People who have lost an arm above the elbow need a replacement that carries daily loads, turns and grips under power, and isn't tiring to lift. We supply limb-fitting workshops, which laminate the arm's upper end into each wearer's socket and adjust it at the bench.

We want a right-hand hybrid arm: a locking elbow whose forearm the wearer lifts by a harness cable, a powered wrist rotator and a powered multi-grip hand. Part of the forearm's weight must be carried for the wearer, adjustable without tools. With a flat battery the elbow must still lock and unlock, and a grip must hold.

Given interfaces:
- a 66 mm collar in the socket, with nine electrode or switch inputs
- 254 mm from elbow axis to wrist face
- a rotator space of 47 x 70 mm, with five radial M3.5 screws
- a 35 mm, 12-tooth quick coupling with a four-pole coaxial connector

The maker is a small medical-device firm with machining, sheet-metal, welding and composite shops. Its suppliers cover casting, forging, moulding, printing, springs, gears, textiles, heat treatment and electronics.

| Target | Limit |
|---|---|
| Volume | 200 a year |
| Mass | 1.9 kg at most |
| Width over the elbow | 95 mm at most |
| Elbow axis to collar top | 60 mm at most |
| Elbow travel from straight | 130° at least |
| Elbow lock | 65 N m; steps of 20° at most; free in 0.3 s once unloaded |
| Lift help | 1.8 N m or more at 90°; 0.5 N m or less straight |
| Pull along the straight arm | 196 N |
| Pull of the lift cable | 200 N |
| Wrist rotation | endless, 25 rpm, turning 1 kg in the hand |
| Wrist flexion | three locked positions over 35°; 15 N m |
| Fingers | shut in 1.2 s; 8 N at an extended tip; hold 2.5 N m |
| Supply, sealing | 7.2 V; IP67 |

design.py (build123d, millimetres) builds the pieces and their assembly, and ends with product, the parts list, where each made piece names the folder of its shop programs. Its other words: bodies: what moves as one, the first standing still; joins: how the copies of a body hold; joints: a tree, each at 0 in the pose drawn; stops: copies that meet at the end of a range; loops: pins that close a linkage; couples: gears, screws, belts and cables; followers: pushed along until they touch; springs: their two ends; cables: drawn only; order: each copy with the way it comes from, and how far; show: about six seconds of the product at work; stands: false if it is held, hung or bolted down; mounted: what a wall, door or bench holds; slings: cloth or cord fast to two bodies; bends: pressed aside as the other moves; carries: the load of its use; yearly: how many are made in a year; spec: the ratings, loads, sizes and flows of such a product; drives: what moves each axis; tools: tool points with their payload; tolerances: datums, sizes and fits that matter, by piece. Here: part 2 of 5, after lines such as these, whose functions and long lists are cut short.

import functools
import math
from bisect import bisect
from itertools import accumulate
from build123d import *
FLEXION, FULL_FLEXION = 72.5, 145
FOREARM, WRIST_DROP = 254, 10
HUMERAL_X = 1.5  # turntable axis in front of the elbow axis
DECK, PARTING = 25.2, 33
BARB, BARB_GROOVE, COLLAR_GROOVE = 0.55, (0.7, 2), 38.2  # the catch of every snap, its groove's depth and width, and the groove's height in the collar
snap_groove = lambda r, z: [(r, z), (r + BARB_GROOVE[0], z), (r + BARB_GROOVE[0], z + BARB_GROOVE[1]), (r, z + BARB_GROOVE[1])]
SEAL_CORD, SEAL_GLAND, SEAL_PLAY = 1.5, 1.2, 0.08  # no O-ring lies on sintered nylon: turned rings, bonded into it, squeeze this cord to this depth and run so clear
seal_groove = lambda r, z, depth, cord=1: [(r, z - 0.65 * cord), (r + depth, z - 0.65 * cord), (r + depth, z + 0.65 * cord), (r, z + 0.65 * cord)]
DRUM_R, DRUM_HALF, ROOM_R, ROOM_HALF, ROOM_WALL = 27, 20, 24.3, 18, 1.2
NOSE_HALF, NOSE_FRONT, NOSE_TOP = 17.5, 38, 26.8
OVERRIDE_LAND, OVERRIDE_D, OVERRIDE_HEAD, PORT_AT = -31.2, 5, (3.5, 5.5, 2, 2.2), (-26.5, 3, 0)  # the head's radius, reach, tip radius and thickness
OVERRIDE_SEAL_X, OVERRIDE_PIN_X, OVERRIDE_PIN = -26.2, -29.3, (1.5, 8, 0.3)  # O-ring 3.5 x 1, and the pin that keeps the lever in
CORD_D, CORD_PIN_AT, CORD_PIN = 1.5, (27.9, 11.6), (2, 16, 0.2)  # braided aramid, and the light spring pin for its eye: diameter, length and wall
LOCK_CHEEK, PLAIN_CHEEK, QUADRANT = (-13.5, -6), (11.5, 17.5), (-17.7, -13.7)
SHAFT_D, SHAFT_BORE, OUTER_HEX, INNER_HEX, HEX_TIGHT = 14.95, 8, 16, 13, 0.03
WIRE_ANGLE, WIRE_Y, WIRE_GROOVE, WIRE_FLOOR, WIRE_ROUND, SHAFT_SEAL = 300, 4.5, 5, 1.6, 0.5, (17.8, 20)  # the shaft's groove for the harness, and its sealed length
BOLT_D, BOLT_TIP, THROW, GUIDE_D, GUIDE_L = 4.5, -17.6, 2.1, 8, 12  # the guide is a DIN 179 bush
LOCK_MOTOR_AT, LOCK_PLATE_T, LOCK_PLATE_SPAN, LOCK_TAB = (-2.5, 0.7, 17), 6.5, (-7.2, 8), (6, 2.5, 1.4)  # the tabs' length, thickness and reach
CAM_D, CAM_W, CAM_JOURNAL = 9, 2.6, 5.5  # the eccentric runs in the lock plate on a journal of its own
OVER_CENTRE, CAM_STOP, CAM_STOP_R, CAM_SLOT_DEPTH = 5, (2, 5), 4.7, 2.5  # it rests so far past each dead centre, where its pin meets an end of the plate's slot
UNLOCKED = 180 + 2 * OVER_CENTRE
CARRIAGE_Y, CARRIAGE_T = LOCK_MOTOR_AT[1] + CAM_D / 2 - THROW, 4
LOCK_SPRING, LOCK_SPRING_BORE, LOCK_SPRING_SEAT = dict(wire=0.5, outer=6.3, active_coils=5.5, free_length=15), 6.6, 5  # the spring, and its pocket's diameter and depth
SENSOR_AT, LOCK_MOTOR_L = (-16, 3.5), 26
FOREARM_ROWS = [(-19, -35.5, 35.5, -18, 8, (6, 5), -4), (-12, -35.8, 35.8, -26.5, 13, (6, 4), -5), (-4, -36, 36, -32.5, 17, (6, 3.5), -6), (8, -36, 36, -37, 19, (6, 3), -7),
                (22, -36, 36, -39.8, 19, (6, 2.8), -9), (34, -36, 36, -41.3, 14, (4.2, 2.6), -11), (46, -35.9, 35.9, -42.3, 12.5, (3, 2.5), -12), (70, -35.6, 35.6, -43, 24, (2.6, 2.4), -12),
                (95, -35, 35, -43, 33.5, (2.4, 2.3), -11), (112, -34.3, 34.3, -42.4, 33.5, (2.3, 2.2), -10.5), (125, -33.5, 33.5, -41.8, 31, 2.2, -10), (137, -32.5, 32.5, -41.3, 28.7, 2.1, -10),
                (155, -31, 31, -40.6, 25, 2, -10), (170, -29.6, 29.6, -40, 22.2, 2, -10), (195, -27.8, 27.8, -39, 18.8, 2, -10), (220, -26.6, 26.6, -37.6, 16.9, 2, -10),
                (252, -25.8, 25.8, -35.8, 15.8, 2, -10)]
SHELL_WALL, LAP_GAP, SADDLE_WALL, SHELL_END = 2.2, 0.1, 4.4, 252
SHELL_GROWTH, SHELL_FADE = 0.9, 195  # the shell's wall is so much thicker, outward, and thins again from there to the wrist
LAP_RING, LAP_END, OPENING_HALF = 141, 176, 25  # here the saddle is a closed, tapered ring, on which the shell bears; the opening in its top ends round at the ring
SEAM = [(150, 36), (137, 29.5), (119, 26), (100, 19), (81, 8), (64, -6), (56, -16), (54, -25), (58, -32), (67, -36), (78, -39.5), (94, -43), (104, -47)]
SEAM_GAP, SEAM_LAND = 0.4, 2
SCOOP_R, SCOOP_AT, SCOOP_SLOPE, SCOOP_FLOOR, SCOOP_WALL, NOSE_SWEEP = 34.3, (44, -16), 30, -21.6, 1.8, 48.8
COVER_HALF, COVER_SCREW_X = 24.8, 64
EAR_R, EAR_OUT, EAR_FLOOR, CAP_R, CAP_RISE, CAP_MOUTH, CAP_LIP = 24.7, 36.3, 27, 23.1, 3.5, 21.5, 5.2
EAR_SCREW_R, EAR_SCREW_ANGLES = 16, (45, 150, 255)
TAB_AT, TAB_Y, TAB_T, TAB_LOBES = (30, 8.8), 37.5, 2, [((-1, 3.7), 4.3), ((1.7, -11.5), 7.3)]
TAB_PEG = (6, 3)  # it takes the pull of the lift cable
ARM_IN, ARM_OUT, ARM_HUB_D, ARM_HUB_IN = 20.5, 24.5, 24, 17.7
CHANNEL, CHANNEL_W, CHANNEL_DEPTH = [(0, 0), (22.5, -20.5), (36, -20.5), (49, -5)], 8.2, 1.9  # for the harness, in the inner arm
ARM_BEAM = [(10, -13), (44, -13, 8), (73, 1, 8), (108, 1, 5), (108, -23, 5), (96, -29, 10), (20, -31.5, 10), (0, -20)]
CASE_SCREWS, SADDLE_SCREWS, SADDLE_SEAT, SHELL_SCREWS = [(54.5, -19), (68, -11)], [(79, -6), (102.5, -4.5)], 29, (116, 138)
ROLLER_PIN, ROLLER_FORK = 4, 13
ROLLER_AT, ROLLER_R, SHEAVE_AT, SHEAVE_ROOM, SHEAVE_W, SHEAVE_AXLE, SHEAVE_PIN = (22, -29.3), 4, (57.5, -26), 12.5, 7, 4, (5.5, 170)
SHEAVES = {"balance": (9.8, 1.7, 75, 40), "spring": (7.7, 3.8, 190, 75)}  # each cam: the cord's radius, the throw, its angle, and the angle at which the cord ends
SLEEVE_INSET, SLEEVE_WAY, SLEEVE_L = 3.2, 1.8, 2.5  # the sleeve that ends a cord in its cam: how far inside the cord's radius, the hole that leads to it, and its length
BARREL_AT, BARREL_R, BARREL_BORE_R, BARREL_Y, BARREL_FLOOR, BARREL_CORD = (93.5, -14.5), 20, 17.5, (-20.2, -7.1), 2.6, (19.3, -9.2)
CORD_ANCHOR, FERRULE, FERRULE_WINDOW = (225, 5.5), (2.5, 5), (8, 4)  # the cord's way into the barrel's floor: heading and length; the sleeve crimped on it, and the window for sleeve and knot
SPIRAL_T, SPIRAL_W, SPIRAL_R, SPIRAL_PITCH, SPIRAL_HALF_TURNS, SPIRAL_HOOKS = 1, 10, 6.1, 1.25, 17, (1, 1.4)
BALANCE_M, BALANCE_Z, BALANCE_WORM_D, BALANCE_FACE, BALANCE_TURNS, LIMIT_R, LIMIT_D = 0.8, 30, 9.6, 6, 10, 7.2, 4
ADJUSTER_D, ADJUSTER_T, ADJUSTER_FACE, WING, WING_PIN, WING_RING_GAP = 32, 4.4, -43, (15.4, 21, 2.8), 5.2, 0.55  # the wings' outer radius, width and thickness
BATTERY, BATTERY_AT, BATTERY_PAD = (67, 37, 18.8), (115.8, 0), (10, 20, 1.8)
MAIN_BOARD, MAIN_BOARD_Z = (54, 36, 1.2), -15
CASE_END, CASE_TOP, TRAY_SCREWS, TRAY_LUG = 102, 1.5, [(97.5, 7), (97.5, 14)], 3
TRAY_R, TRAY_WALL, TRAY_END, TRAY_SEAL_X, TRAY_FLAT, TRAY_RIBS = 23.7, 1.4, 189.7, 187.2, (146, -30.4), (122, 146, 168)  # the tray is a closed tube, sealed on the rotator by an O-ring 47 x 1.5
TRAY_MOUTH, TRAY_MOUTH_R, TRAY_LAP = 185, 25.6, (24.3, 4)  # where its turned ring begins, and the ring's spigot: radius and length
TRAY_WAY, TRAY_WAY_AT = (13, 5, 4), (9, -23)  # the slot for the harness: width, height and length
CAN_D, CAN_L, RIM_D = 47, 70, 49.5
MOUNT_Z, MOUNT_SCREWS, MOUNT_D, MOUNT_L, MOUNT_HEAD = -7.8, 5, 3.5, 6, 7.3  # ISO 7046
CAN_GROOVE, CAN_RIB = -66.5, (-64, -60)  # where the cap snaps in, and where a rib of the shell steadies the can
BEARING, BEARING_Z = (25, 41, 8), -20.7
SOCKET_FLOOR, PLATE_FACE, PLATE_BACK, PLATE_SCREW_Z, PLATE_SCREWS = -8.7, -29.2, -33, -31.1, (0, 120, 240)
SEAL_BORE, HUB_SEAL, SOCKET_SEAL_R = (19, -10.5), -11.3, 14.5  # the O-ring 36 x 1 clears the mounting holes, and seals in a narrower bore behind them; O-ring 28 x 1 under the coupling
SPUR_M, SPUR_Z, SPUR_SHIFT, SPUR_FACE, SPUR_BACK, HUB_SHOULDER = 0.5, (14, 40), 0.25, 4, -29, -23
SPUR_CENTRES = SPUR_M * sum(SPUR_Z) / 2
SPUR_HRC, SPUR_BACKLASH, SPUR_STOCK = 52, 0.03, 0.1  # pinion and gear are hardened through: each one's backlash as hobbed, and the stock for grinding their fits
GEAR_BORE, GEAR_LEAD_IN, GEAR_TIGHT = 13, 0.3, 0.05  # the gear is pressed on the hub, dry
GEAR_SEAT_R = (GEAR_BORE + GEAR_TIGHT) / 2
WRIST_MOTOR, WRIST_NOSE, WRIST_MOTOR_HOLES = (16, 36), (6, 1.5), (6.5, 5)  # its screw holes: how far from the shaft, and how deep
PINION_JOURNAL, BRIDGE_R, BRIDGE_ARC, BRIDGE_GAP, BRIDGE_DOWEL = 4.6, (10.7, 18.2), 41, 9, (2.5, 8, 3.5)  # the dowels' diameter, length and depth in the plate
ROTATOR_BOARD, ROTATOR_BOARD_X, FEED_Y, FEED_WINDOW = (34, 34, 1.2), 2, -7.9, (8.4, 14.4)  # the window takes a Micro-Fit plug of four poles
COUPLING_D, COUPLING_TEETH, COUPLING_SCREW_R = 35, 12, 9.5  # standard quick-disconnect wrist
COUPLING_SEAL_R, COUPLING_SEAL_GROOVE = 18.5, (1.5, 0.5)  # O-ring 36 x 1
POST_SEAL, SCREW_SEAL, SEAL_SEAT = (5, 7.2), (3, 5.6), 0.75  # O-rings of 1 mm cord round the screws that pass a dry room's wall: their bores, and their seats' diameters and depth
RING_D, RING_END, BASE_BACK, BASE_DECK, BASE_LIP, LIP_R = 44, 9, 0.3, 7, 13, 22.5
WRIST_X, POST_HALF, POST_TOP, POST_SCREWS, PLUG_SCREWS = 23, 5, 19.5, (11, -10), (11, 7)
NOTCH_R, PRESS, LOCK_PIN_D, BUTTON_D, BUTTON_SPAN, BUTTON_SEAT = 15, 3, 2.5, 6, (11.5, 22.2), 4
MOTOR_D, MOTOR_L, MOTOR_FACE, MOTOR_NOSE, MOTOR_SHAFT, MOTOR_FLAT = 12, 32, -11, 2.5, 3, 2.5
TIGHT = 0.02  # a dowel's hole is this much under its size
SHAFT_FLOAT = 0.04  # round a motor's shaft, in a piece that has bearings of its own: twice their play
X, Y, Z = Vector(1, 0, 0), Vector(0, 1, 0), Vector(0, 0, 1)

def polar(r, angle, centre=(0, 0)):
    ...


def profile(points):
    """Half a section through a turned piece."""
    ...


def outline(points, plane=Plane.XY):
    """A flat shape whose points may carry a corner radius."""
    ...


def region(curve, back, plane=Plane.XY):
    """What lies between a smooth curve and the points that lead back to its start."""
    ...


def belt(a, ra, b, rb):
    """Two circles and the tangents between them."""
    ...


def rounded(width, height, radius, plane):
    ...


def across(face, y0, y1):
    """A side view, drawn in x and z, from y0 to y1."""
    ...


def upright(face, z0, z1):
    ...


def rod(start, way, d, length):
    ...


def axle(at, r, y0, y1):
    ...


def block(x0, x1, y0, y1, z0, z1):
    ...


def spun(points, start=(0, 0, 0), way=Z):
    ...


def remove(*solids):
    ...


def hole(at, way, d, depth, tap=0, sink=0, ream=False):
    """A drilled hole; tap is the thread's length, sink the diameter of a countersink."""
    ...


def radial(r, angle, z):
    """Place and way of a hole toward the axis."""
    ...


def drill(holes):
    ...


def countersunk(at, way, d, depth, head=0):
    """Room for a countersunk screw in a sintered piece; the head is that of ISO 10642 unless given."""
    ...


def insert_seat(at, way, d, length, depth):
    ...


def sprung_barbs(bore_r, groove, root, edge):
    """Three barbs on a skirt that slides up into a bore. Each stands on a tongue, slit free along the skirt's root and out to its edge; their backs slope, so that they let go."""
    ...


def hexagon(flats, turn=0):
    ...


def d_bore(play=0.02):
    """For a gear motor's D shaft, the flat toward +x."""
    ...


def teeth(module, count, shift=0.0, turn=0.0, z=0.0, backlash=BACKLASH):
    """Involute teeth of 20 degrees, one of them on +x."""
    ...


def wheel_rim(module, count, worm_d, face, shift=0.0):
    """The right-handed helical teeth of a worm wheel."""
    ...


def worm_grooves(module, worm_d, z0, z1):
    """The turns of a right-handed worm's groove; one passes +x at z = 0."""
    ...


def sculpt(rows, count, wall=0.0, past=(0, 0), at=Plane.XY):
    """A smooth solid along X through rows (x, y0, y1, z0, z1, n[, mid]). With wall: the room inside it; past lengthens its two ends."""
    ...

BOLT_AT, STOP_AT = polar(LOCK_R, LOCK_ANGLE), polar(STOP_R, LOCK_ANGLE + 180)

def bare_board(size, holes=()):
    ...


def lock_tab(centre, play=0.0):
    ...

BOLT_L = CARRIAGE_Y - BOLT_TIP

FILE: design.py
BOLT = [(0, BOLT_L), (BOLT_D / 2 - 0.01, BOLT_L, 0.3), (BOLT_D / 2 - 0.01, 0), (1.51, 0), (1.51, -7, 0.3), (0, -7)]


def make_lock_bolt():
    with BuildPart() as bolt:
        revolve(profile(BOLT), Axis.Z)
    return bolt.part


CARRIAGE_HOLES = [hole((*BOLT_AT, 0), Z, 3, 6, ream=True), hole((*SENSOR_AT, 0), Z, 2.1, 1)]
CARRIAGE_FRONT = LOCK_MOTOR_AT[0] - LOCK_PLATE_T - 0.3


def carriage_outline():
    """Its upper corner runs between lock plate and turntable, which keep it from turning."""
    return outline([(-20, 14, 3), (-19, 0.8, 2), (-13.2, 0.8, 2), (CARRIAGE_FRONT, 10, 4), (CARRIAGE_FRONT, DECK - 0.3, 0.5), (-13.5, DECK - 0.3, 2)])


def make_lock_carriage():
    with BuildPart() as carriage:
        extrude(carriage_outline(), CARRIAGE_T)
        drill(CARRIAGE_HOLES)
    return carriage.part


LOCK_PLATE_BORE = hole((LOCK_MOTOR_AT[1], 0, LOCK_PLATE_T), -Z, CAM_JOURNAL, LOCK_PLATE_T + 1.5, ream=True)
LOCK_PLATE_THREAD = hole(LOCK_PLATE_BORE["at"], -Z, 6, LOCK_PLATE_T + 1.5, tap=MOTOR_NOSE + 0.8)


def lock_plate_faces(y):
    """The plate's section and a tab's, on the cheek's face at y."""
    plane, (low, high) = Plane((y, 0, 0), x_dir=Z, z_dir=-X), LOCK_PLATE_SPAN
    return outline([(0, low), (LOCK_PLATE_T, low), (LOCK_PLATE_T, high), (0, high)], plane), plane * lock_tab((LOCK_PLATE_T - LOCK_TAB[1] / 2, 0))


def stop_slot():
    with BuildSketch() as sketch:
        with Locations((LOCK_MOTOR_AT[1], 0)):
            SlotArc(Edge.make_circle(CAM_STOP_R, start_angle=180 - OVER_CENTRE, end_angle=180 - OVER_CENTRE + UNLOCKED), CAM_STOP[0] + 0.1)
    return sketch.sketch.face()


def make_lock_plate():
    """The motor is screwed into one end of its bore, and the eccentric runs in the other."""
    (section, outer_tab), (_, inner_tab) = lock_plate_faces(LOCK_CHEEK[1]), lock_plate_faces(PLAIN_CHEEK[0])
    with BuildPart() as plate:
        extrude(section, PLAIN_CHEEK[0] - LOCK_CHEEK[1], dir=X)
        extrude(outer_tab, LOCK_TAB[2], dir=-X)
        extrude(inner_tab, LOCK_TAB[2], dir=X)
        extrude(stop_slot(), CAM_SLOT_DEPTH, dir=Z, mode=Mode.SUBTRACT)
        drill([LOCK_PLATE_THREAD])
    return plate.part


CAM_Z, CAM_RELIEF = LOCK_PLATE_T + 0.2, 0.15  # from the motor's face
CAM_TOP, CAM_BLANK_R = CAM_Z + CAM_W, CAM_D / 2 + THROW + 0.3
ECCENTRIC = [(0, MOTOR_NOSE + 0.2), (CAM_JOURNAL / 2 - 0.02, MOTOR_NOSE + 0.2, 0.2), (CAM_JOURNAL / 2 - 0.02, CAM_Z), (CAM_BLANK_R, CAM_Z), (CAM_BLANK_R, CAM_TOP), (0, CAM_TOP)]
ECCENTRIC_HOLES = [hole((CAM_STOP_R, 0, CAM_TOP), -Z, CAM_STOP[0] - TIGHT, CAM_W + 0.8, ream=True)]


def cam_outline():
    return Pos(THROW, 0) * Face(Wire([Edge.make_circle(CAM_D / 2)]))

def make_eccentric():
    """Its journal takes the stop's 64 N and the bolt spring's push. The motor's shaft floats in the D bore, and gives only torque; the override lever's stem fills the rest of the bore."""
    with BuildPart() as cam:
        revolve(profile(ECCENTRIC), Axis.Z)
        with BuildSketch(Plane.XY.offset(CAM_TOP)):
            Circle(CAM_BLANK_R + 1)
            add(cam_outline(), mode=Mode.SUBTRACT)
        extrude(amount=-CAM_W - CAM_RELIEF, mode=Mode.SUBTRACT)
        extrude(d_bore(SHAFT_FLOAT), CAM_TOP, dir=Z, mode=Mode.SUBTRACT)
        drill(ECCENTRIC_HOLES)
    return cam.part


STEM_END, STEM_STEP, STEM_SEAL, STEM_PIN, STEM_HEAD = CAM_Z + 0.1, *(LOCK_MOTOR_AT[0] - x for x in (1 - ROOM_R, OVERRIDE_SEAL_X, OVERRIDE_PIN_X, OVERRIDE_LAND - 0.15))
STEM_R, STEM_FLAT, STEM_TOP = OVERRIDE_D / 2, CAM_TOP + 0.2 - STEM_END, STEM_HEAD + OVERRIDE_HEAD[3]
OVERRIDE = [(0, STEM_END), (MOTOR_SHAFT / 2, STEM_END, 0.3), (MOTOR_SHAFT / 2, STEM_STEP), (STEM_R, STEM_STEP, 0.3), *seal_groove(STEM_R, STEM_SEAL, -0.75),
            (STEM_R, STEM_PIN - 0.8), (STEM_R - 0.7, STEM_PIN - 0.8), (STEM_R - 0.7, STEM_PIN + 0.8), (STEM_R, STEM_PIN + 0.8), (STEM_R, STEM_HEAD), (7.8, STEM_HEAD), (7.8, STEM_TOP), (0, STEM_TOP)]


def override_head():
    r, reach, tip, _ = OVERRIDE_HEAD
    return belt((0, 0), r, (reach, 0), tip)


def make_override_lever():
    """Turns the eccentric by hand, and stays as it is left: to the wearer's left it unlocks, to the right it locks."""
    with BuildPart() as lever:
        revolve(profile(OVERRIDE), Axis.Z)
        extrude(override_head(), STEM_TOP, dir=Z, mode=Mode.INTERSECT)
        remove(block(MOTOR_FLAT - MOTOR_SHAFT / 2, 2, -2, 2, STEM_END, STEM_END + STEM_FLAT))
    return lever.part


LOCK_SPRING_L = PLAIN_CHEEK[0] + LOCK_SPRING_SEAT - CARRIAGE_Y - CARRIAGE_T


def tube(outer, bore, length):
    with BuildPart() as piece:
        with BuildSketch():
            Circle(outer / 2)
            Circle(bore / 2, mode=Mode.SUBTRACT)
        extrude(amount=length)
    return piece.part


def make_lock_spring():
    return tube(LOCK_SPRING["outer"], LOCK_SPRING["outer"] - 2 * LOCK_SPRING["wire"], LOCK_SPRING_L)


# ================================================================ forearm: side arms and balance
WORM_X = BARREL_AT[0] - (BALANCE_M * BALANCE_Z + BALANCE_WORM_D) / 2
EAR_SCREWS = [polar(EAR_SCREW_R, a) for a in EAR_SCREW_ANGLES]
ARM_T, ARM_HUB = ARM_OUT - ARM_IN, ARM_IN - ARM_HUB_IN
ARM_FLATS = {1: OUTER_HEX - HEX_TIGHT, -1: INNER_HEX - HEX_TIGHT}
GROOVE_WAY = WIRE_ANGLE + 90 - FLEXION
SCOOP_PLANE = Plane((SCOOP_AT[0], 0, SCOOP_AT[1]), x_dir=Y, z_dir=Rot(0, -SCOOP_SLOPE, 0).x_axis.direction)  # y is square to its floor
COVER_SCREW_AT = SCOOP_PLANE.from_local_coords((0, 0, (COVER_SCREW_X - SCOOP_AT[0]) / math.cos(math.radians(SCOOP_SLOPE))))
COVER_BOSS = 3.2


@functools.cache
def arm_outline():
    with BuildSketch() as sketch:
        Circle(EAR_R - 0.4)
        add(outline(ARM_BEAM))
        fillet(vertices().filter_by(lambda v: v.Y < -5 and abs(math.hypot(v.X, v.Y) - EAR_R + 0.4) < 0.01), 6)
    return sketch.sketch.face()


def arm_holes(side):
    """From the outer face, which lies on z = 0."""
    way = Z * -side
    return [*(hole((*p, 0), way, 3, 7, tap=5.5) for p in EAR_SCREWS + SADDLE_SCREWS),
            *(hole((*p, 0), way, 3.3, 6, sink=6.7) for p in CASE_SCREWS), hole((*SHEAVE_AT, 0), way, SHEAVE_AXLE - TIGHT, 6, ream=True), hole((*BARREL_AT, 0), way, 6, 6, ream=True)]


def arm_hexagon(side):
    return hexagon(ARM_FLATS[side], GROOVE_WAY)


def side_arm(side):
    way = Z * -side
    with BuildPart() as arm:
        extrude(arm_outline(), ARM_T, dir=way)
        add(spun([(0, ARM_T), (ARM_HUB_D / 2, ARM_T), (ARM_HUB_D / 2, ARM_T + ARM_HUB, 0.4), (0, ARM_T + ARM_HUB)], way=way))
        extrude(outline(arm_hexagon(side)), ARM_T + ARM_HUB, dir=way, mode=Mode.SUBTRACT)
        drill(arm_holes(side))
    return arm.part


def make_outer_arm():
    return side_arm(1)


def harness_channel():
    with BuildSketch() as sketch:
        add([belt(a, CHANNEL_W / 2, b, CHANNEL_W / 2) for a, b in zip(CHANNEL, CHANNEL[1:])])
    return sketch.sketch.face()


def make_inner_arm():
    """The harness lies below its face, so that the saddle slides over it."""
    with BuildPart() as arm:
        add(side_arm(-1))
        extrude(harness_channel(), CHANNEL_DEPTH, dir=Z, mode=Mode.SUBTRACT)
    return arm.part


LIMIT_SWING = 180 * BALANCE_TURNS / BALANCE_Z
WORM_TOP, WORM_FOOT = 7, -22  # thrust faces, from the mesh


def make_balance_case():
    bx, bz = BARREL_AT
    with BuildPart() as case:
        add(across(outline([(42, -29.5, 1), (CASE_END, -28.5, 2), (CASE_END, CASE_TOP, 1), (79, CASE_TOP), (50.5, -15), (46, -17, 1), (42, -21, 1)]), -ARM_IN, ARM_IN))
        floor = SCOOP_FLOOR - SCOOP_WALL - 0.3  # room for the scoop cover
        remove(axle((0, 0), NOSE_SWEEP + SCOOP_WALL + 0.3, -21, 21) & block(0, 60, -30, 30, floor, 0), block(41, 50, -21, 21, floor, 0))
        add(across(belt(ROLLER_AT, 4.6, (46, -29), 4.9), -ROLLER_FORK, ROLLER_FORK))
        add(rod((WORM_X, 0, -32), Z, 15.5, 6))
        remove(block(10, 50, -3.2, 3.2, -40, -20))  # roller and first cord
        remove(axle(SHEAVE_AT, SHEAVE_ROOM, -1.5 * SHEAVE_W - 0.2, SHEAVE_W / 2 + 0.2), block(45, SHEAVE_AT[0] + SHEAVE_ROOM, -1.5 * SHEAVE_W - 0.2, SHEAVE_W / 2 + 0.2, -40, SHEAVE_AT[1]))
        remove(block(45, 57, -1.5 * SHEAVE_W - 0.2, SHEAVE_W / 2 + 0.2, SHEAVE_AT[1], 0))
        remove(axle(BARREL_AT, BARREL_R + 0.8, -21, BARREL_Y[1] + 0.2), block(68, bx, -12, BARREL_Y[1] + 0.2, -40, -27))
        tip = BALANCE_M * (BALANCE_Z / 2 + 1) + 0.5
        remove(axle(BARREL_AT, tip, -BALANCE_FACE / 2 - 0.2, BALANCE_FACE / 2 + 0.2), block(bx, 120, -BALANCE_FACE / 2 - 0.2, BALANCE_FACE / 2 + 0.2, bz - tip, bz + tip))
        remove(rod((WORM_X, 0, bz + WORM_TOP + 0.1), -Z, 11.8, 30), rod((WORM_X, 0, bz), Z, 5.2, 20))
        remove(axle(ROLLER_AT, ROLLER_PIN / 2 + 0.15, -21, 21))  # the side arms shut the pin in
        remove(axle(SHEAVE_AT, SHEAVE_AXLE / 2 + 0.1, -21, 21), axle(BARREL_AT, 3.9, -21, 21))
        with BuildSketch(Plane.XZ.offset(-BALANCE_FACE / 2)):  # the wheel's pin runs in this slot for the worm's ten turns
            SlotArc(Pos(bx, bz) * Edge.make_circle(LIMIT_R, start_angle=270 - LIMIT_SWING + 1.5, end_angle=270 + LIMIT_SWING - 1.5), LIMIT_D + 0.4)
        extrude(amount=-ARM_IN, mode=Mode.SUBTRACT)
        remove(across(outline([(73, -26, 2), (82.5, -26, 2), (82.5, -3, 2), (73, -7, 2)]), 8, 21))
        for side in (-1, 1):
            remove(*(insert_seat((x, side * ARM_IN, z), Y * -side, 3, 4, 5) for x, z in CASE_SCREWS))
        seat = COVER_SCREW_AT - SCOOP_PLANE.y_dir * COVER_BOSS
        remove(rod(seat, SCOOP_PLANE.y_dir, 13, 4), insert_seat(seat, -SCOOP_PLANE.y_dir, 3, 4, 5.3))
        remove(*(rod((*p, CASE_TOP), -Z, 2.3, 7.5) for p in TRAY_SCREWS))
    return case.part


def grooved(r, width, bore=0):
    """A wheel for the cord, which lies at radius r."""
    low, rim = r - CORD_D / 2, r + 0.6
    return [(bore / 2, -width / 2), (rim, -width / 2, 0.3), (rim, -1.8), (low, -1), (low, 1), (rim, 1.8), (rim, width / 2, 0.3), (bore / 2, width / 2)]


ROLLER = grooved(ROLLER_R, 6, ROLLER_PIN + 0.1)


def cam_holes(kind):
    """Pivot, coupling pin, and the seat for the cord's ferrule with the way into it."""
    r, throw, angle, end = SHEAVES[kind]
    pivot, top = polar(-throw, angle), SHEAVE_W / 2
    return [hole((*pivot, top), -Z, SHEAVE_AXLE + 0.1, 9, ream=True), hole((*polar(*SHEAVE_PIN, pivot), top), -Z, 3 - TIGHT, 9, ream=True),
            hole((*polar(r - SLEEVE_INSET, end), top), -Z, 2.8, 9), hole(*radial(r - CORD_D / 2, end, 0), SLEEVE_WAY, 2)]


def make_roller():
    with BuildPart() as roller:
        revolve(profile(ROLLER), Axis.Z)
    return roller.part


def make_cam(kind):
    """With the cord's shrinking lever, the two cams make the lift follow the weight's moment: 0.3 N m with the arm straight, 2.2 at 90 degrees, 0.9 at 135."""
    with BuildPart() as cam:
        revolve(profile(grooved(SHEAVES[kind][0], SHEAVE_W)), Axis.Z)
        drill(cam_holes(kind))
    return cam.part


BARREL_IN, BARREL_OUT, BARREL_GROOVE = -BARREL_Y[1], -BARREL_Y[0], -BARREL_CORD[1]
SPIRAL_Z = BARREL_IN + BARREL_FLOOR + 0.2
BARREL = [(4, BARREL_IN), (BARREL_R, BARREL_IN, 0.3), (BARREL_R, BARREL_GROOVE - 1), (BARREL_CORD[0] - CORD_D / 2, BARREL_GROOVE - 1), (BARREL_CORD[0] - CORD_D / 2, BARREL_GROOVE + 1),
          (BARREL_R, BARREL_GROOVE + 1), (BARREL_R, BARREL_OUT, 0.3), (BARREL_BORE_R, BARREL_OUT, 0.3), (BARREL_BORE_R, BARREL_IN + BARREL_FLOOR), (4, BARREL_IN + BARREL_FLOOR, 0.3)]
ANCHOR_WAY = Vector(polar(1, CORD_ANCHOR[0]))
anchor = lambda along: Vector(0, BARREL_CORD[0] - CORD_D / 2, BARREL_IN + BARREL_FLOOR / 2) + ANCHOR_WAY * along
BARREL_HOLES = [hole(anchor(-2), ANCHOR_WAY, CORD_D + 0.1, CORD_ANCHOR[1] + 3)]
ARBOR = [(0, -ARM_OUT + 0.3), (2.98, -ARM_OUT + 0.3, 0.4), (2.98, -ARM_IN + 0.1), (3.45, -ARM_IN + 0.1), (3.45, -BALANCE_FACE / 2 - 0.5), (3.52, -BALANCE_FACE / 2), (3.52, BALANCE_FACE / 2),
         (3.7, BALANCE_FACE / 2), (3.7, BARREL_IN - 0.1), (3.97, BARREL_IN + 0.2), (3.97, SPIRAL_Z - 0.1), (5, SPIRAL_Z - 0.1), (5, ARM_IN - 0.1, 0.3), (2.98, ARM_IN - 0.1),
         (2.98, ARM_OUT - 0.3, 0.4), (0, ARM_OUT - 0.3)]
SPIRAL_RADII = [SPIRAL_R + k * SPIRAL_PITCH / 2 for k in range(SPIRAL_HALF_TURNS)]
HOOK_R, HOOK_SLIT, HOOK_FLOOR = 1.5, 2.5, 3


def spiral_path():
    """Turns, as (angle, radius), and straights, as lengths, from the hook in the arbor to the hook in the barrel; it winds outward clockwise."""
    return [SPIRAL_HOOKS[0], (-90, HOOK_R), *((-180, r) for r in SPIRAL_RADII[:-1]), (-90, SPIRAL_RADII[-1]), (90, HOOK_R), SPIRAL_HOOKS[1]]


SPIRAL_START = (SPIRAL_R - SPIRAL_PITCH / 4 - HOOK_R - SPIRAL_HOOKS[0], HOOK_R)


def spiral_edges(offset=0.0):
    at, heading, edges = SPIRAL_START, 0, []
    beside = lambda p, h: polar(offset, h + 90, p)
    for step in spiral_path():
        if isinstance(step, tuple):
            angle, r = step
            side = math.copysign(90, angle)
            centre = polar(r, heading + side, at)
            edges.append(Edge.make_three_point_arc(*(beside(polar(r, heading - side + angle * f, centre), heading + angle * f) for f in (0, 0.5, 1))))
            at, heading = polar(r, heading - side + angle, centre), heading + angle
        else:
            edges.append(Edge.make_line(beside(at, heading), beside(at := polar(step, heading, at), heading)))
    return edges


def make_balance_spring():
    left, right = spiral_edges(SPIRAL_T / 2), spiral_edges(-SPIRAL_T / 2)
    with BuildPart() as spring:
        extrude(Face(Wire([*left, Edge.make_line(left[-1] @ 1, right[-1] @ 1), *right, Edge.make_line(left[0] @ 0, right[0] @ 0)])), SPIRAL_W, dir=Z)
    return spring.part


SPIRAL_END = tuple(spiral_edges()[-1] @ 1)[:2]


def ferrule_window():
    return rounded(*FERRULE_WINDOW, 0.8, Plane(tuple(anchor(CORD_ANCHOR[1] + FERRULE_WINDOW[0] / 2))[:2], x_dir=ANCHOR_WAY))


def make_barrel():
    """The cord comes through into a window of the floor, where a sleeve, backed by a knot, bears its 97 N on the window's end: 33 MPa."""
    with BuildPart() as barrel:
        revolve(profile(BARREL), Axis.Z)
        extrude(ferrule_window(), SPIRAL_Z, dir=Z, mode=Mode.SUBTRACT)
        with Locations((SPIRAL_END[0], -BARREL_R, SPIRAL_Z)):  # the spring's outer hook
            Box(HOOK_SLIT, 12, 12, align=(Align.CENTER, Align.CENTER, Align.MIN), mode=Mode.SUBTRACT)
        drill(BARREL_HOLES)
    return barrel.part


def hook_slot():
    """In the arbor, for the spring's inner hook."""
    return Plane.YZ.offset(HOOK_FLOOR) * belt((HOOK_R - 0.7, SPIRAL_Z - 1.3), HOOK_SLIT / 2, (HOOK_R - 0.7, ARM_IN + 1), HOOK_SLIT / 2)


def make_arbor():
    with BuildPart() as arbor:
        revolve(profile(ARBOR), Axis.Z)
        extrude(hook_slot(), 5, mode=Mode.SUBTRACT)
    return arbor.part


BALANCE_WHEEL = [(3.5, -BALANCE_FACE / 2, 0.3), (BALANCE_M * (BALANCE_Z / 2 + 1), -BALANCE_FACE / 2), (BALANCE_M * (BALANCE_Z / 2 + 1), BALANCE_FACE / 2), (3.5, BALANCE_FACE / 2, 0.3)]
BALANCE_WHEEL_HOLES = [hole((0, -LIMIT_R, BALANCE_FACE / 2), -Z, LIMIT_D - TIGHT, 8, ream=True)]


def make_balance_wheel():
    with BuildPart() as wheel:
        add(wheel_rim(BALANCE_M, BALANCE_Z, BALANCE_WORM_D, BALANCE_FACE))
        revolve(profile(BALANCE_WHEEL), Axis.Z, mode=Mode.INTERSECT)
        drill(BALANCE_WHEEL_HOLES)
    return wheel.part


BALANCE_THREAD, WORM_END, WORM_FLATS = (-6, 5), ADJUSTER_FACE + 2.2 - BARREL_AT[1], (5, 2.2)
BALANCE_ROOT, BALANCE_TIP = BALANCE_WORM_D / 2 - 1.25 * BALANCE_M - 0.1, BALANCE_WORM_D / 2 + BALANCE_M
BALANCE_WORM = [(0, 13), (2.5, 13, 0.4), (2.5, WORM_TOP), (BALANCE_ROOT, WORM_TOP), (BALANCE_ROOT, BALANCE_THREAD[1]), (BALANCE_TIP, BALANCE_THREAD[1]), (BALANCE_TIP, BALANCE_THREAD[0]),
                (BALANCE_ROOT, BALANCE_THREAD[0]), (BALANCE_ROOT, -11), (5.75, -11, 0.4), (5.75, -17.5, 0.4), (4.5, -17.5), (4.5, WORM_FOOT), (3.5, WORM_FOOT), (3.5, WORM_END, 0.3), (0, WORM_END)]
BALANCE_WORM_HOLES = [hole((0, 0, WORM_END), Z, 3, 9, tap=7)]


def make_balance_worm():
    with BuildPart() as thread:
        add(rod((0, 0, BALANCE_THREAD[0]), Z, 2 * BALANCE_TIP, BALANCE_THREAD[1] - BALANCE_THREAD[0]))
        remove(*worm_grooves(BALANCE_M, BALANCE_WORM_D, *BALANCE_THREAD))
    with BuildPart() as worm:
        revolve(profile([p for p in BALANCE_WORM if p[0] != BALANCE_TIP]), Axis.Z)
        add(thread.part)
        remove(*(block(side * WORM_FLATS[0] / 2, side * 5, -5, 5, WORM_END, WORM_END + WORM_FLATS[1]) for side in (-1, 1)))
        drill(BALANCE_WORM_HOLES)
    return worm.part


WING_Z, WING_PIN_D, WING_PIN_L, WING_ROUND = WING[2] / 2 + 0.1, 1.5, 8, 1
ADJUSTER_HOLES = [hole((sx * WING_PIN, sy * ADJUSTER_D / 2, WING_Z), Y * -sy, WING_PIN_D - TIGHT, 9, ream=True) for sx in (-1, 1) for sy in (-1, 1)]
ADJUSTER_HOLE, WING_HOLES = hole((0, 0, 0), Z, 3.3, 5, sink=6.7), [hole((0, side * WING[1] / 2, 0), Y * -side, WING_PIN_D + 0.1, 4.5) for side in (-1, 1)]
WING_POCKET_DEPTH = WING[2] + 0.4


def wing_pocket(turn):
    """Open toward the rim; its corners are relieved for the friction rings."""
    back, half = WING_PIN - WING[2] / 2 - 0.2, WING[1] / 2 + WING_RING_GAP
    with BuildSketch() as sketch:
        add(outline([(back, -half), (ADJUSTER_D / 2 + 3, -half, 2), (ADJUSTER_D / 2 + 3, half, 2), (back, half)]))
        with Locations((back, half - 1.1), (back, 1.1 - half)):
            Circle(1.1)
    return Rot(0, 0, turn) * sketch.sketch.face()


def worm_socket():
    r = WORM_FLATS[0] / 2 + 0.05
    return belt((0, -2.2), r, (0, 2.2), r)


def make_adjuster():
    """Its face lies on z = 0."""
    with BuildPart() as disc:
        revolve(profile([(0, 0), (ADJUSTER_D / 2, 0, 0.5), (ADJUSTER_D / 2, ADJUSTER_T), (0, ADJUSTER_T)]), Axis.Z)
        remove(upright(worm_socket(), ADJUSTER_T - WORM_FLATS[1], ADJUSTER_T), *(upright(wing_pocket(turn), 0, WING_POCKET_DEPTH) for turn in (0, 180)))
        drill([ADJUSTER_HOLE, *ADJUSTER_HOLES])
    return disc.part


def wing_outline():
    """A half moon, whose rim a nail lifts. Raised, it stands 8.7 proud."""
    with BuildSketch() as sketch:
        with Locations((-WING_PIN, 0)):
            Circle(WING[0])
        with Locations((-WING[2] / 2, 0)):
            Rectangle(WING[0], WING[1], align=(Align.MIN, Align.CENTER), mode=Mode.INTERSECT)
    return sketch.sketch.face()


def make_wing():
    with BuildPart() as wing:
        extrude(wing_outline(), WING[2] / 2, both=True)
        fillet(wing.edges().filter_by(Axis.Y).group_by(Axis.X)[0], WING_ROUND)
        drill(WING_HOLES)
    return wing.part


def cells(grow, x):
    r = BATTERY[2] / 2
    return Plane.YZ.offset(x) * belt((r - BATTERY[1] / 2, BATTERY_AT[1]), r + grow, (BATTERY[1] / 2 - r, BATTERY_AT[1]), r + grow)


TRAY_FLOOR = BATTERY_AT[0] - 0.2
MAIN_BOARD_X, MAIN_BOARD_END = (BATTERY_AT[0] + k * MAIN_BOARD[0] for k in (0.5, 1))
MAIN_BOARD_SCREWS = [(side * (MAIN_BOARD[1] / 2 + 1.2), MAIN_BOARD_Z + 2.1) for side in (-1, 1)]  # their heads shut the board in its rails


def tray_way(grow=0.0):
    half = (TRAY_WAY[0] - TRAY_WAY[1]) / 2
    return belt((-half, 0), TRAY_WAY[1] / 2 + grow, (half, 0), TRAY_WAY[1] / 2 + grow)


def make_battery_tray():
    """Keeps battery, main board and all their plugs dry. Both come out through the wrist."""
    back, out, edge, lap = TRAY_FLOOR - TRAY_WALL, TRAY_R + TRAY_WALL, MAIN_BOARD[1] / 2, TRAY_MOUTH - TRAY_LAP[1] - 0.3
    along_axis = lambda points: spun(points, (0, 0, -WRIST_DROP), X)
    flat = lambda lift: block(100, TRAY_FLAT[0] + lift, -30, 30, -40, TRAY_FLAT[1] - TRAY_WALL + lift)  # clears the saddle's inserts
    room = along_axis([(0, TRAY_FLOOR), (TRAY_R, TRAY_FLOOR), (TRAY_R, lap), (TRAY_LAP[0] + 0.2, lap), (TRAY_LAP[0] + 0.2, TRAY_MOUTH), (0, TRAY_MOUTH)]) - flat(TRAY_WALL)
    shelf = BATTERY_AT[1] - BATTERY[2] / 2 - 1.8
    ribs = [block(x - 0.8, x + 0.8, -30, 30, shelf, 20) for x in TRAY_RIBS]
    rails = [block(TRAY_FLOOR, MAIN_BOARD_END + 0.1, side * (edge - 1), side * 30, MAIN_BOARD_Z - 5.5, shelf + 0.5) for side in (-1, 1)]
    way = Plane((TRAY_FLOOR, *TRAY_WAY_AT), x_dir=Y, z_dir=-X)
    with BuildPart() as tray:
        add(along_axis([(0, back), (out, back, 0.8), (out, lap - 3), (TRAY_MOUTH_R, lap - 1), (TRAY_MOUTH_R, TRAY_MOUTH), (0, TRAY_MOUTH)]) - flat(0))
        add(block(TRAY_SCREWS[0][0] - 3.5, TRAY_FLOOR, 3.5, 17.5, CASE_TOP, CASE_TOP + TRAY_LUG))
        extrude(way * tray_way(TRAY_WALL), TRAY_WAY[2])
        remove(room.cut(*ribs, *rails))
        extrude(cells(0.2, TRAY_FLOOR), BATTERY[0], dir=X, mode=Mode.SUBTRACT)
        extrude(way * tray_way(), TRAY_WAY[2], mode=Mode.SUBTRACT)
        remove(block(BATTERY_AT[0], MAIN_BOARD_END + 1, -edge - 0.15, edge + 0.15, MAIN_BOARD_Z - MAIN_BOARD[2] - 0.1, MAIN_BOARD_Z + 0.1))
        remove(*(rod((MAIN_BOARD_END + 0.1, *p), -X, 1.75, 7.5) for p in MAIN_BOARD_SCREWS), *(rod((*p, CASE_TOP), Z, 3.2, TRAY_LUG) for p in TRAY_SCREWS))
    return tray.part


TRAY_RING_R = CAN_D / 2 + SEAL_PLAY
TRAY_RING = [(TRAY_RING_R, TRAY_MOUTH - TRAY_LAP[1]), (TRAY_LAP[0], TRAY_MOUTH - TRAY_LAP[1], 0.2), (TRAY_LAP[0], TRAY_MOUTH), (TRAY_MOUTH_R, TRAY_MOUTH), (TRAY_MOUTH_R, TRAY_END, 0.2),
             (TRAY_RING_R, TRAY_END, 0.5), *seal_groove(TRAY_RING_R, TRAY_SEAL_X, SEAL_GLAND - SEAL_PLAY, SEAL_CORD)[::-1]]


def make_tray_ring():
    with BuildPart() as ring:
        revolve(profile(TRAY_RING), Axis.Z)
    return ring.part


def make_main_board():
    return bare_board(MAIN_BOARD)


# ================================================================ forearm: covers
@functools.cache
def forearm_body(wall=0.0):
    return sculpt(FOREARM_ROWS, 32, wall, (wall / 4, wall / 4))


@functools.cache
def shell_body(inset=0.0):
    """The shell's outside, which stands proud of the saddle: at 65 N m the lap needs the thicker wall."""
    grow = lambda x: SHELL_GROWTH * min(1, (SHELL_END - x) / (SHELL_END - SHELL_FADE)) - inset
    return sculpt([(x, y0 - grow(x), y1 + grow(x), z0 - grow(x), z1 + grow(x), *form) for x, y0, y1, z0, z1, *form in FOREARM_ROWS], 32)


def beyond_seam(back=0.0):
    """All that lies on the wrist's side of the curved seam, which is moved back by so much toward the elbow."""
    line = Edge.make_spline([Vector(p) for p in SEAM])
    curve = [tuple(line @ (k / 16) - (line % (k / 16)).rotate(Axis.Z, 90) * back)[:2] for k in range(17)]
    tongue = upright(belt((WORM_X, 0), ADJUSTER_D / 2 + 2.8 - back, (56, 0), 24.5 - back), -50, -31)  # of the saddle, round the adjuster
    return across(region(curve, [(270, -47), (270, 40)]), -45, 45) - tongue

def scoop(grow=0.0):
    """The hollow in which the upper arm lies at full flexion."""
    r = SCOOP_R + grow
    trough = Solid.extrude(SCOOP_PLANE.offset(-60) * belt((0, SCOOP_R), r, (0, 120), r), SCOOP_PLANE.z_dir * 190)
    pocket = axle((0, 0), NOSE_SWEEP + grow, -NOSE_HALF - 0.6 - grow, NOSE_HALF + 0.6 + grow)
    return trough.fuse(pocket) & block(5 - grow, 200, -45, 45, SCOOP_FLOOR - grow, 80)


def underside(x):
    """The height of the forearm's lowest line."""
    a, b = next((a, b) for a, b in zip(FOREARM_ROWS, FOREARM_ROWS[1:]) if b[0] >= x)
    return a[3] + (b[3] - a[3]) * (x - a[0]) / (b[0] - a[0])


@functools.cache
def saddle_skin():
    """Saddle and scoop cover as one: hollow, dished, and stepped down where the shell laps it."""
    near = block(-30, LAP_END, -45, 45, -60, 60)
    with BuildPart() as skin:
        add(forearm_body() & near)
        remove(beyond_seam(SEAM_GAP) - forearm_body(SHELL_WALL + LAP_GAP))
        remove(forearm_body(SADDLE_WALL) - scoop(SCOOP_WALL), scoop())
    return skin.part


def opening(half):
    """The saddle's open top, or the cover in it, seen from above."""
    return belt((-30, 0), half, (LAP_RING - OPENING_HALF, 0), half)


def make_saddle():
    slot = ARM_OUT
    with BuildPart() as saddle:
        add(saddle_skin())
        remove(upright(opening(OPENING_HALF), -26, 60), axle((0, 0), DRUM_R + 1.2, -slot, slot))
        remove(rod((TRAY_FLAT[0], 0, -WRIST_DROP), X, 2 * (TRAY_R + TRAY_WALL + 0.3), LAP_END - TRAY_FLAT[0] + 1))  # the battery tray passes through the ring
        remove(spun([(0, 4), (28, 4), (35, 28), (0, 28)], (0, 0, HUMERAL_X - 1), -X))  # the elbow's neck, with the arm straight
        for side in (-1, 1):
            add(spun([(0, slot), (EAR_R, slot, 0.4), (EAR_R, EAR_OUT, 0.6), (0, EAR_OUT)], way=Y * side))
            for x, z in SADDLE_SCREWS:
                add(axle((x, z), 5.5, side * slot, side * 31))
                remove(axle((x, z), 1.7, side * 24, side * 36), axle((x, z), 3.2, side * SADDLE_SEAT, side * 36))
            remove(spun([(0, 24), (7, 24), (7, EAR_FLOOR), (CAP_MOUTH + 0.8, EAR_FLOOR), (CAP_MOUTH + 0.8, EAR_OUT - 1 - CAP_LIP), (CAP_MOUTH, EAR_OUT - 1 - CAP_LIP), (CAP_MOUTH, EAR_OUT - 1, 0.3),
                         (CAP_R + 0.25, EAR_OUT - 1), (CAP_R + 0.25, 40), (0, 40)], way=Y * side))
            remove(*(axle(p, 1.7, side * 24, side * 28) for p in EAR_SCREWS))
            remove(across(arm_outline(), *sorted((side * (ARM_IN - 0.3), side * slot))).moved(Pos(0, 0, -0.3)))
        add((across(Pos(*TAB_AT) * tab_outline(0.6), -TAB_Y, -31) - scoop(0.1)) + axle(TAB_AT, 3.2, -TAB_Y, -33.3))  # a pad under the lift tab stiffens the thin wall
        peg = tuple(a + b for a, b in zip(TAB_AT, TAB_LOBES[1][0]))
        remove(insert_seat((TAB_AT[0], -TAB_Y, TAB_AT[1]), Y, 3, 4, 8), axle(peg, TAB_PEG[0] / 2 + 0.15, -TAB_Y, TAB_PEG[1] + 0.4 - TAB_Y))
        remove(axle(BARREL_AT, BARREL_R + 0.4, BARREL_Y[0] - 0.3, BARREL_Y[1]), block(SHEAVE_AT[0] - 3, SHEAVE_AT[0] + 3, -slot - 0.8, slot + 0.8, SHEAVE_AT[1] - 3, 30))
        foot = BARREL_AT[1] + WORM_FOOT - 0.1
        add(rod((WORM_X, 0, foot), -Z, ADJUSTER_D + 3, 2.3))
        remove(axle(SHEAVE_AT, SHEAVE_ROOM + 0.3, -1.5 * SHEAVE_W - 0.5, SHEAVE_W / 2 + 0.5), block(44, SHEAVE_AT[0], -2, 2, -39.3, -30))
        remove(rod((WORM_X, 0, ADJUSTER_FACE + ADJUSTER_T + 0.1), -Z, ADJUSTER_D + 0.6, 8), rod((WORM_X, 0, foot), -Z, 7.3, 4))
        for x in SHELL_SCREWS:
            seat = underside(x) + SHELL_WALL + LAP_GAP + 0.3
            add(rod((x, 0, seat + 1), Z, 9, 5.5))
            remove(insert_seat((x, 0, seat), Z, 3, 4, 8))
    return saddle.part


def make_scoop_cover():
    with BuildPart() as cover:
        add(saddle_skin() & across(outline([(25.5, -25.8), (60, -25.8), (100, -10), (LAP_RING, -10), (LAP_RING, 60), (25.5, 60)]), -OPENING_HALF, OPENING_HALF))
        add(upright(opening(COVER_HALF), -26, 60), mode=Mode.INTERSECT)
        remove(*(block(0, 47, side * (ARM_IN - 0.3), side * 30, -30, 10) for side in (-1, 1)))
        add(rod(COVER_SCREW_AT - SCOOP_PLANE.y_dir, -SCOOP_PLANE.y_dir, 12.4, COVER_BOSS - 1))
        remove(rod(COVER_SCREW_AT - SCOOP_PLANE.y_dir * 1.2, SCOOP_PLANE.y_dir, 10.4, 3), rod(COVER_SCREW_AT, -SCOOP_PLANE.y_dir, 3.4, 5))
    return cover.part


MOUNT_WAYS = [Vector(0, *polar(1, 270 + 360 * k / MOUNT_SCREWS)) for k in range(MOUNT_SCREWS)]
MOUNT_R = 25.9


def make_forearm_shell():
    with BuildPart() as shell:
        add(shell_body() & beyond_seam())
        remove(*(forearm_body(SHELL_WALL) & block(*span, -45, 45, -60, 60) for span in ((0, FOREARM + CAN_RIB[0]), (FOREARM + CAN_RIB[1], FOREARM - 14))))
        remove(block(0, 160, -45, 45, -60, 60) - beyond_seam(-SEAM_LAND) - shell_body(0.6))  # a land along the seam
        remove(rod((FOREARM, 0, -WRIST_DROP), -X, CAN_D + 0.35, CAN_L + 0.3))
        remove(*(countersunk(Vector(FOREARM + MOUNT_Z, 0, -WRIST_DROP) + way * MOUNT_R, -way, MOUNT_D, 4, MOUNT_HEAD) for way in MOUNT_WAYS))
        remove(*(countersunk((x, 0, underside(x) + 0.1), Z, 3, 4) for x in SHELL_SCREWS))
    return shell.part


def make_elbow_cap():
    """It seats on z = 0; four fingers snap behind the ear's lip, and let go when it is prised."""
    with BuildPart() as cap:
        with BuildSketch(Plane.XZ):
            with BuildLine():
                ThreePointArc((-CAP_R, 1.3), (0, 1.3 + CAP_RISE), (CAP_R, 1.3))
                Polyline((CAP_R, 1.3), (CAP_R, 0), (CAP_MOUTH - 1.3, 0))
                ThreePointArc((CAP_MOUTH - 1.3, 0), (0, CAP_RISE - 0.5), (1.3 - CAP_MOUTH, 0))
                Polyline((1.3 - CAP_MOUTH, 0), (-CAP_R, 0), (-CAP_R, 1.3))
            make_face()
            split(bisect_by=Plane.YZ)
        revolve(axis=Axis.Z)
        r = CAP_MOUTH - 0.1
        finger = profile([(r - 1, 0.2), (r, 0.2), (r, 0.1 - CAP_LIP), (CAP_MOUTH + BARB, -CAP_LIP - BARB), (CAP_MOUTH + BARB, -CAP_LIP - 0.8), (r - 0.2, -CAP_LIP - 2.4), (r - 1, -CAP_LIP - 2.4)])
        for turn in range(0, 360, 90):
            revolve(Rot(0, 0, turn - 6) * finger, Axis.Z, 12)
    return cap.part


TAB_HEIGHT = TAB_T + 1
TAB_HOLE, TAB_EYE = hole((0, 0, TAB_T), -Z, 3.2, 3), hole((-8, -9, 1.4), X, 1.7, 19)


def tab_outline(inset=0.0):
    return belt(*(v for centre, r in TAB_LOBES for v in (centre, r - inset)))


def make_lift_tab():
    with BuildPart() as tab:
        extrude(tab_outline(), TAB_HEIGHT, dir=Z)
        fillet(tab.edges().group_by(Axis.Z)[-1], 1)
        add(spun([(0, 0), (TAB_PEG[0] / 2, 0), (TAB_PEG[0] / 2, TAB_PEG[1], 0.4), (0, TAB_PEG[1])], (*TAB_LOBES[1][0], 0), -Z))
        remove(rod((0, 0, TAB_T), Z, 6, 2))
        drill([TAB_HOLE, TAB_EYE])
    return tab.part

# ================================================================ wrist rotator
BEARING_FRONT = BEARING_Z + BEARING[2]
CAN_BORE = 44
CAN = [(19.5, 0, 0.5), (RIM_D / 2, 0, 0.6), (RIM_D / 2, SHELL_END - FOREARM), (CAN_D / 2, SHELL_END - FOREARM), (CAN_D / 2, -CAN_L, 0.5), (CAN_BORE / 2, -CAN_L, 0.3),
       *snap_groove(CAN_BORE / 2, CAN_GROOVE), (CAN_BORE / 2, BEARING_Z + 0.3), (BEARING[1] / 2, BEARING_Z + 0.3, 0.4), (BEARING[1] / 2, BEARING_FRONT),
       (SEAL_BORE[0], BEARING_FRONT), SEAL_BORE, (19.5, SEAL_BORE[1] + 0.8)]
CAN_HOLES = [*(hole(*radial(CAN_D / 2, 360 * k / MOUNT_SCREWS, MOUNT_Z), MOUNT_D, 7, tap=5.5) for k in range(MOUNT_SCREWS)),
             *(hole(*radial(CAN_D / 2, a, PLATE_SCREW_Z), 2.2, 2.5, sink=4.7) for a in PLATE_SCREWS)]
HUB_R, SOCKET_SEAL_GROOVE = SEAL_BORE[0] - 0.2, (1.5, 0.8)
HUB = [(4, SOCKET_FLOOR, 0.3), (HUB_R, SOCKET_FLOOR, 0.2), *seal_groove(HUB_R, HUB_SEAL, -0.65)[::-1], (HUB_R, BEARING_FRONT + 0.2),
       (14.2, BEARING_FRONT + 0.2), (14.2, BEARING_FRONT), (BEARING[0] / 2, BEARING_FRONT), (BEARING[0] / 2, BEARING_Z), (11.95, BEARING_Z), (11.95, BEARING_Z - 1.3), (BEARING[0] / 2, BEARING_Z - 1.3),
       (BEARING[0] / 2, HUB_SHOULDER, 0.3), (8, HUB_SHOULDER), (8, SPUR_BACK + SPUR_FACE), (GEAR_SEAT_R, SPUR_BACK + SPUR_FACE), (GEAR_SEAT_R, SPUR_BACK, 0.3), (4, SPUR_BACK, 0.3)]  # groove for a DIN 471 circlip
SOCKET_SCREWS = [polar(COUPLING_SCREW_R, a) for a in (0, 120, 240)]
HUB_HOLES = [hole((*p, SOCKET_FLOOR), -Z, 2.5, 8, tap=6.6) for p in SOCKET_SCREWS]
MOTOR_PLATE = [(0, PLATE_BACK), (CAN_BORE / 2 - 0.03, PLATE_BACK, 0.3), (CAN_BORE / 2 - 0.03, BEARING_Z, 0.4), (19, BEARING_Z, 0.2), (19, PLATE_FACE), (0, PLATE_FACE)]
WRIST_MOTOR_SCREWS = [(-SPUR_CENTRES, side * WRIST_MOTOR_HOLES[0]) for side in (-1, 1)]
BRIDGE_DOWELS = [polar(sum(BRIDGE_R) / 2, 180 + side * (BRIDGE_ARC + 3)) for side in (-1, 1)]
BRIDGE_UNDER, BRIDGE_TOP, PINION_BACK = SPUR_BACK + SPUR_FACE + 0.15, HUB_SHOULDER - 0.2, PLATE_BACK + WRIST_NOSE[1] + 0.2
MOTOR_PLATE_HOLES = [hole((0, 0, PLATE_FACE), -Z, 6, 7, tap=6), hole((-SPUR_CENTRES, 0, PLATE_FACE), -Z, WRIST_NOSE[0], 6.5, ream=True), *(hole((*p, PLATE_FACE), -Z, 2.2, 6) for p in WRIST_MOTOR_SCREWS),
                     *(hole((*p, PLATE_FACE), -Z, BRIDGE_DOWEL[0] - TIGHT, 5.5, ream=True) for p in BRIDGE_DOWELS),
                     *(hole(*radial(CAN_BORE / 2 - 0.03, a, PLATE_SCREW_Z), 2, 5.2, tap=4.3) for a in PLATE_SCREWS)]


def make_rotator_can():
    with BuildPart() as can:
        revolve(profile(CAN), Axis.Z)
        drill(CAN_HOLES)
    return can.part


def make_rotator_hub():
    with BuildPart() as hub:
        revolve(profile(HUB), Axis.Z)
        with BuildSketch(Plane.XY.offset(SOCKET_FLOOR)):
            Circle(SOCKET_SEAL_R + SOCKET_SEAL_GROOVE[0] / 2)
            Circle(SOCKET_SEAL_R - SOCKET_SEAL_GROOVE[0] / 2, mode=Mode.SUBTRACT)
        extrude(amount=-SOCKET_SEAL_GROOVE[1], mode=Mode.SUBTRACT)
        drill(HUB_HOLES)
    return hub.part


def make_motor_plate():
    with BuildPart() as plate:
        revolve(profile(MOTOR_PLATE), Axis.Z)
        drill(MOTOR_PLATE_HOLES)
    return plate.part


spur_blank = lambda count, shift, bore: [(bore / 2, 0), (SPUR_M * (count / 2 + 1 + shift), 0), (SPUR_M * (count / 2 + 1 + shift), SPUR_FACE), (bore / 2, SPUR_FACE)]


def make_wrist_gear():
    """The bore's chamfers keep its hard edge from shaving the hub as it is pressed on, either way round."""
    with BuildPart() as gear:
        extrude(Face(teeth(SPUR_M, SPUR_Z[1], -SPUR_SHIFT, backlash=SPUR_BACKLASH)), SPUR_FACE)
        Hole(GEAR_BORE / 2)
        chamfer(gear.edges(Select.LAST).filter_by(GeomType.CIRCLE), GEAR_LEAD_IN)
    return gear.part


JOURNAL_R, PINION_ENDS = PINION_JOURNAL / 2 - 0.02, (PINION_BACK - SPUR_BACK, BRIDGE_TOP - SPUR_BACK)
PINION_BLANK = [(0, PINION_ENDS[0]), (JOURNAL_R, PINION_ENDS[0], 0.2), *spur_blank(SPUR_Z[0], SPUR_SHIFT, 2 * JOURNAL_R), (JOURNAL_R, PINION_ENDS[1], 0.2), (0, PINION_ENDS[1])]
PINION_BUSH = [(PINION_JOURNAL / 2, PINION_BACK), (WRIST_NOSE[0] / 2 + 0.015, PINION_BACK, 0.2), (WRIST_NOSE[0] / 2 + 0.015, PLATE_FACE), (PINION_JOURNAL / 2, PLATE_FACE)]
BRIDGE_HOLES = [hole((-SPUR_CENTRES, 0, BRIDGE_TOP), -Z, PINION_JOURNAL, 3.5, ream=True), *(hole((*p, BRIDGE_TOP), -Z, 2.2, 7, sink=4.5) for p in WRIST_MOTOR_SCREWS),
                *(hole((*p, BRIDGE_TOP), -Z, BRIDGE_DOWEL[0] + 0.01, 7.5, ream=True) for p in BRIDGE_DOWELS)]


def make_wrist_pinion():
    """It runs in bronze on both sides of its teeth: 30 MPa under the 456 N that the back-stop holds. The motor's shaft floats in the D bore, and gives only torque."""
    with BuildPart() as pinion:
        extrude(Face(teeth(SPUR_M, SPUR_Z[0], SPUR_SHIFT, backlash=SPUR_BACKLASH)), SPUR_FACE)
        revolve(profile([p for p in PINION_BLANK if p[0] <= JOURNAL_R]), Axis.Z)
        extrude(d_bore(SHAFT_FLOAT), PINION_ENDS[1], both=True, mode=Mode.SUBTRACT)
    return pinion.part


def make_pinion_bush():
    with BuildPart() as bush:
        revolve(profile(PINION_BUSH), Axis.Z)
    return bush.part


def bridge_outline():
    with BuildSketch() as sketch:
        SlotArc(Edge.make_circle(sum(BRIDGE_R) / 2, start_angle=180 - BRIDGE_ARC, end_angle=180 + BRIDGE_ARC), BRIDGE_R[1] - BRIDGE_R[0])
    return sketch.sketch.face()


def bridge_tunnel():
    return rounded(2 * BRIDGE_GAP, BRIDGE_GAP, 3.2, Plane((-SPUR_CENTRES, 0, 0)))


def make_pinion_bridge():
    """The pinion's outer bearing. Two dowels place it, and the motor's screws hold it down."""
    with BuildPart() as bridge:
        add(upright(bridge_outline(), PLATE_FACE, BRIDGE_TOP))
        remove(upright(bridge_tunnel(), PLATE_FACE, BRIDGE_UNDER))
        drill(BRIDGE_HOLES)
    return bridge.part


ROTATOR_BOARD_Z = PLATE_BACK - 0.2 - ROTATOR_BOARD[0] / 2
PAD_X = -WRIST_DROP - BATTERY_AT[1]  # a foam pad there presses the battery into its tray


def make_rotator_cap():
    r, edge = CAN_BORE / 2 - 0.15, ROTATOR_BOARD[1] / 2
    with BuildPart() as cap:
        revolve(profile([(0, -CAN_L), (r, -CAN_L), (r, 6 - CAN_L, 0.4), (r - 1.2, 6 - CAN_L), (r - 1.2, 2 - CAN_L), (0, 2 - CAN_L)]), Axis.Z)
        sprung_barbs(CAN_BORE / 2, CAN_GROOVE, 2 - CAN_L, 6 - CAN_L)
        for side in (-1, 1):  # rails for the board
            add(block(ROTATOR_BOARD_X - 1.6, ROTATOR_BOARD_X + 2.8, side * (edge - 1), side * (edge + 3.5), 1 - CAN_L, PLATE_BACK - 0.2))
        remove(block(ROTATOR_BOARD_X - 0.1, ROTATOR_BOARD_X + ROTATOR_BOARD[2] + 0.1, -edge - 0.1, edge + 0.1, ROTATOR_BOARD_Z - ROTATOR_BOARD[0] / 2, PLATE_BACK))
        remove(rod((-SPUR_CENTRES, 0, PLATE_BACK - WRIST_MOTOR[1] - 0.2), Z, WRIST_MOTOR[0] + 0.4, 6), block(-CAN_BORE, -SPUR_CENTRES, -7, 7, 2 - CAN_L, 7 - CAN_L))
        extrude(rounded(*FEED_WINDOW, 1, Plane((ROTATOR_BOARD_X + FEED_WINDOW[0] / 2 + 0.6, FEED_Y, -CAN_L))), 2, mode=Mode.SUBTRACT)
    return cap.part


def make_rotator_board():
    return bare_board(ROTATOR_BOARD)


# ================================================================ flexion wrist
PLUG_SCREWS_AT = [(sx * PLUG_SCREWS[0], sy * PLUG_SCREWS[1]) for sx in (-1, 1) for sy in (-1, 1)]
BASE = [(5, BASE_BACK, 0.3), (RING_D / 2, BASE_BACK, 0.5), (RING_D / 2, RING_END), (LIP_R, RING_END), (LIP_R, BASE_LIP, 0.4), (20.8, BASE_LIP, 0.3), (20.8, BASE_DECK), (5, BASE_DECK, 0.3)]
BASE_HOLES = [*(hole((0, z, BASE_BACK), Z, 4.3, 8, sink=9.2) for z in POST_SCREWS), *(hole((*p, BASE_BACK), Z, 2.7, 8) for p in PLUG_SCREWS_AT)]


def make_wrist_base():
    """Water stops at an O-ring under each foot of the post and round each screw of the plug; the tapped holes beyond them are blind. The coaxial bushing goes in with a sealant."""
    with BuildPart() as base:
        revolve(profile(BASE), Axis.Z)
        remove(*(rod((0, z, BASE_DECK), -Z, POST_SEAL[1], SEAL_SEAT) for z in POST_SCREWS), *(rod((*p, BASE_BACK), Z, SCREW_SEAL[1], SEAL_SEAT) for p in PLUG_SCREWS_AT))
        with BuildSketch(Plane.XY.offset(BASE_BACK)):
            Circle(COUPLING_SEAL_R + COUPLING_SEAL_GROOVE[0] / 2)
            Circle(COUPLING_SEAL_R - COUPLING_SEAL_GROOVE[0] / 2, mode=Mode.SUBTRACT)
        extrude(amount=COUPLING_SEAL_GROOVE[1], mode=Mode.SUBTRACT)
        drill(BASE_HOLES)
    return base.part


WRIST_AXLE = 5
POST_AXLE = [hole((WRIST_X, 0, POST_HALF), -Z, WRIST_AXLE + 0.05, 12, ream=True)]
POST_HOLES = [hole((WRIST_X, POST_TOP, 0), -Y, BUTTON_D, POST_TOP - BUTTON_SEAT - 2.5, ream=True), *(hole((BASE_DECK, z, 0), X, 4, 10, tap=8.6) for z in POST_SCREWS)]
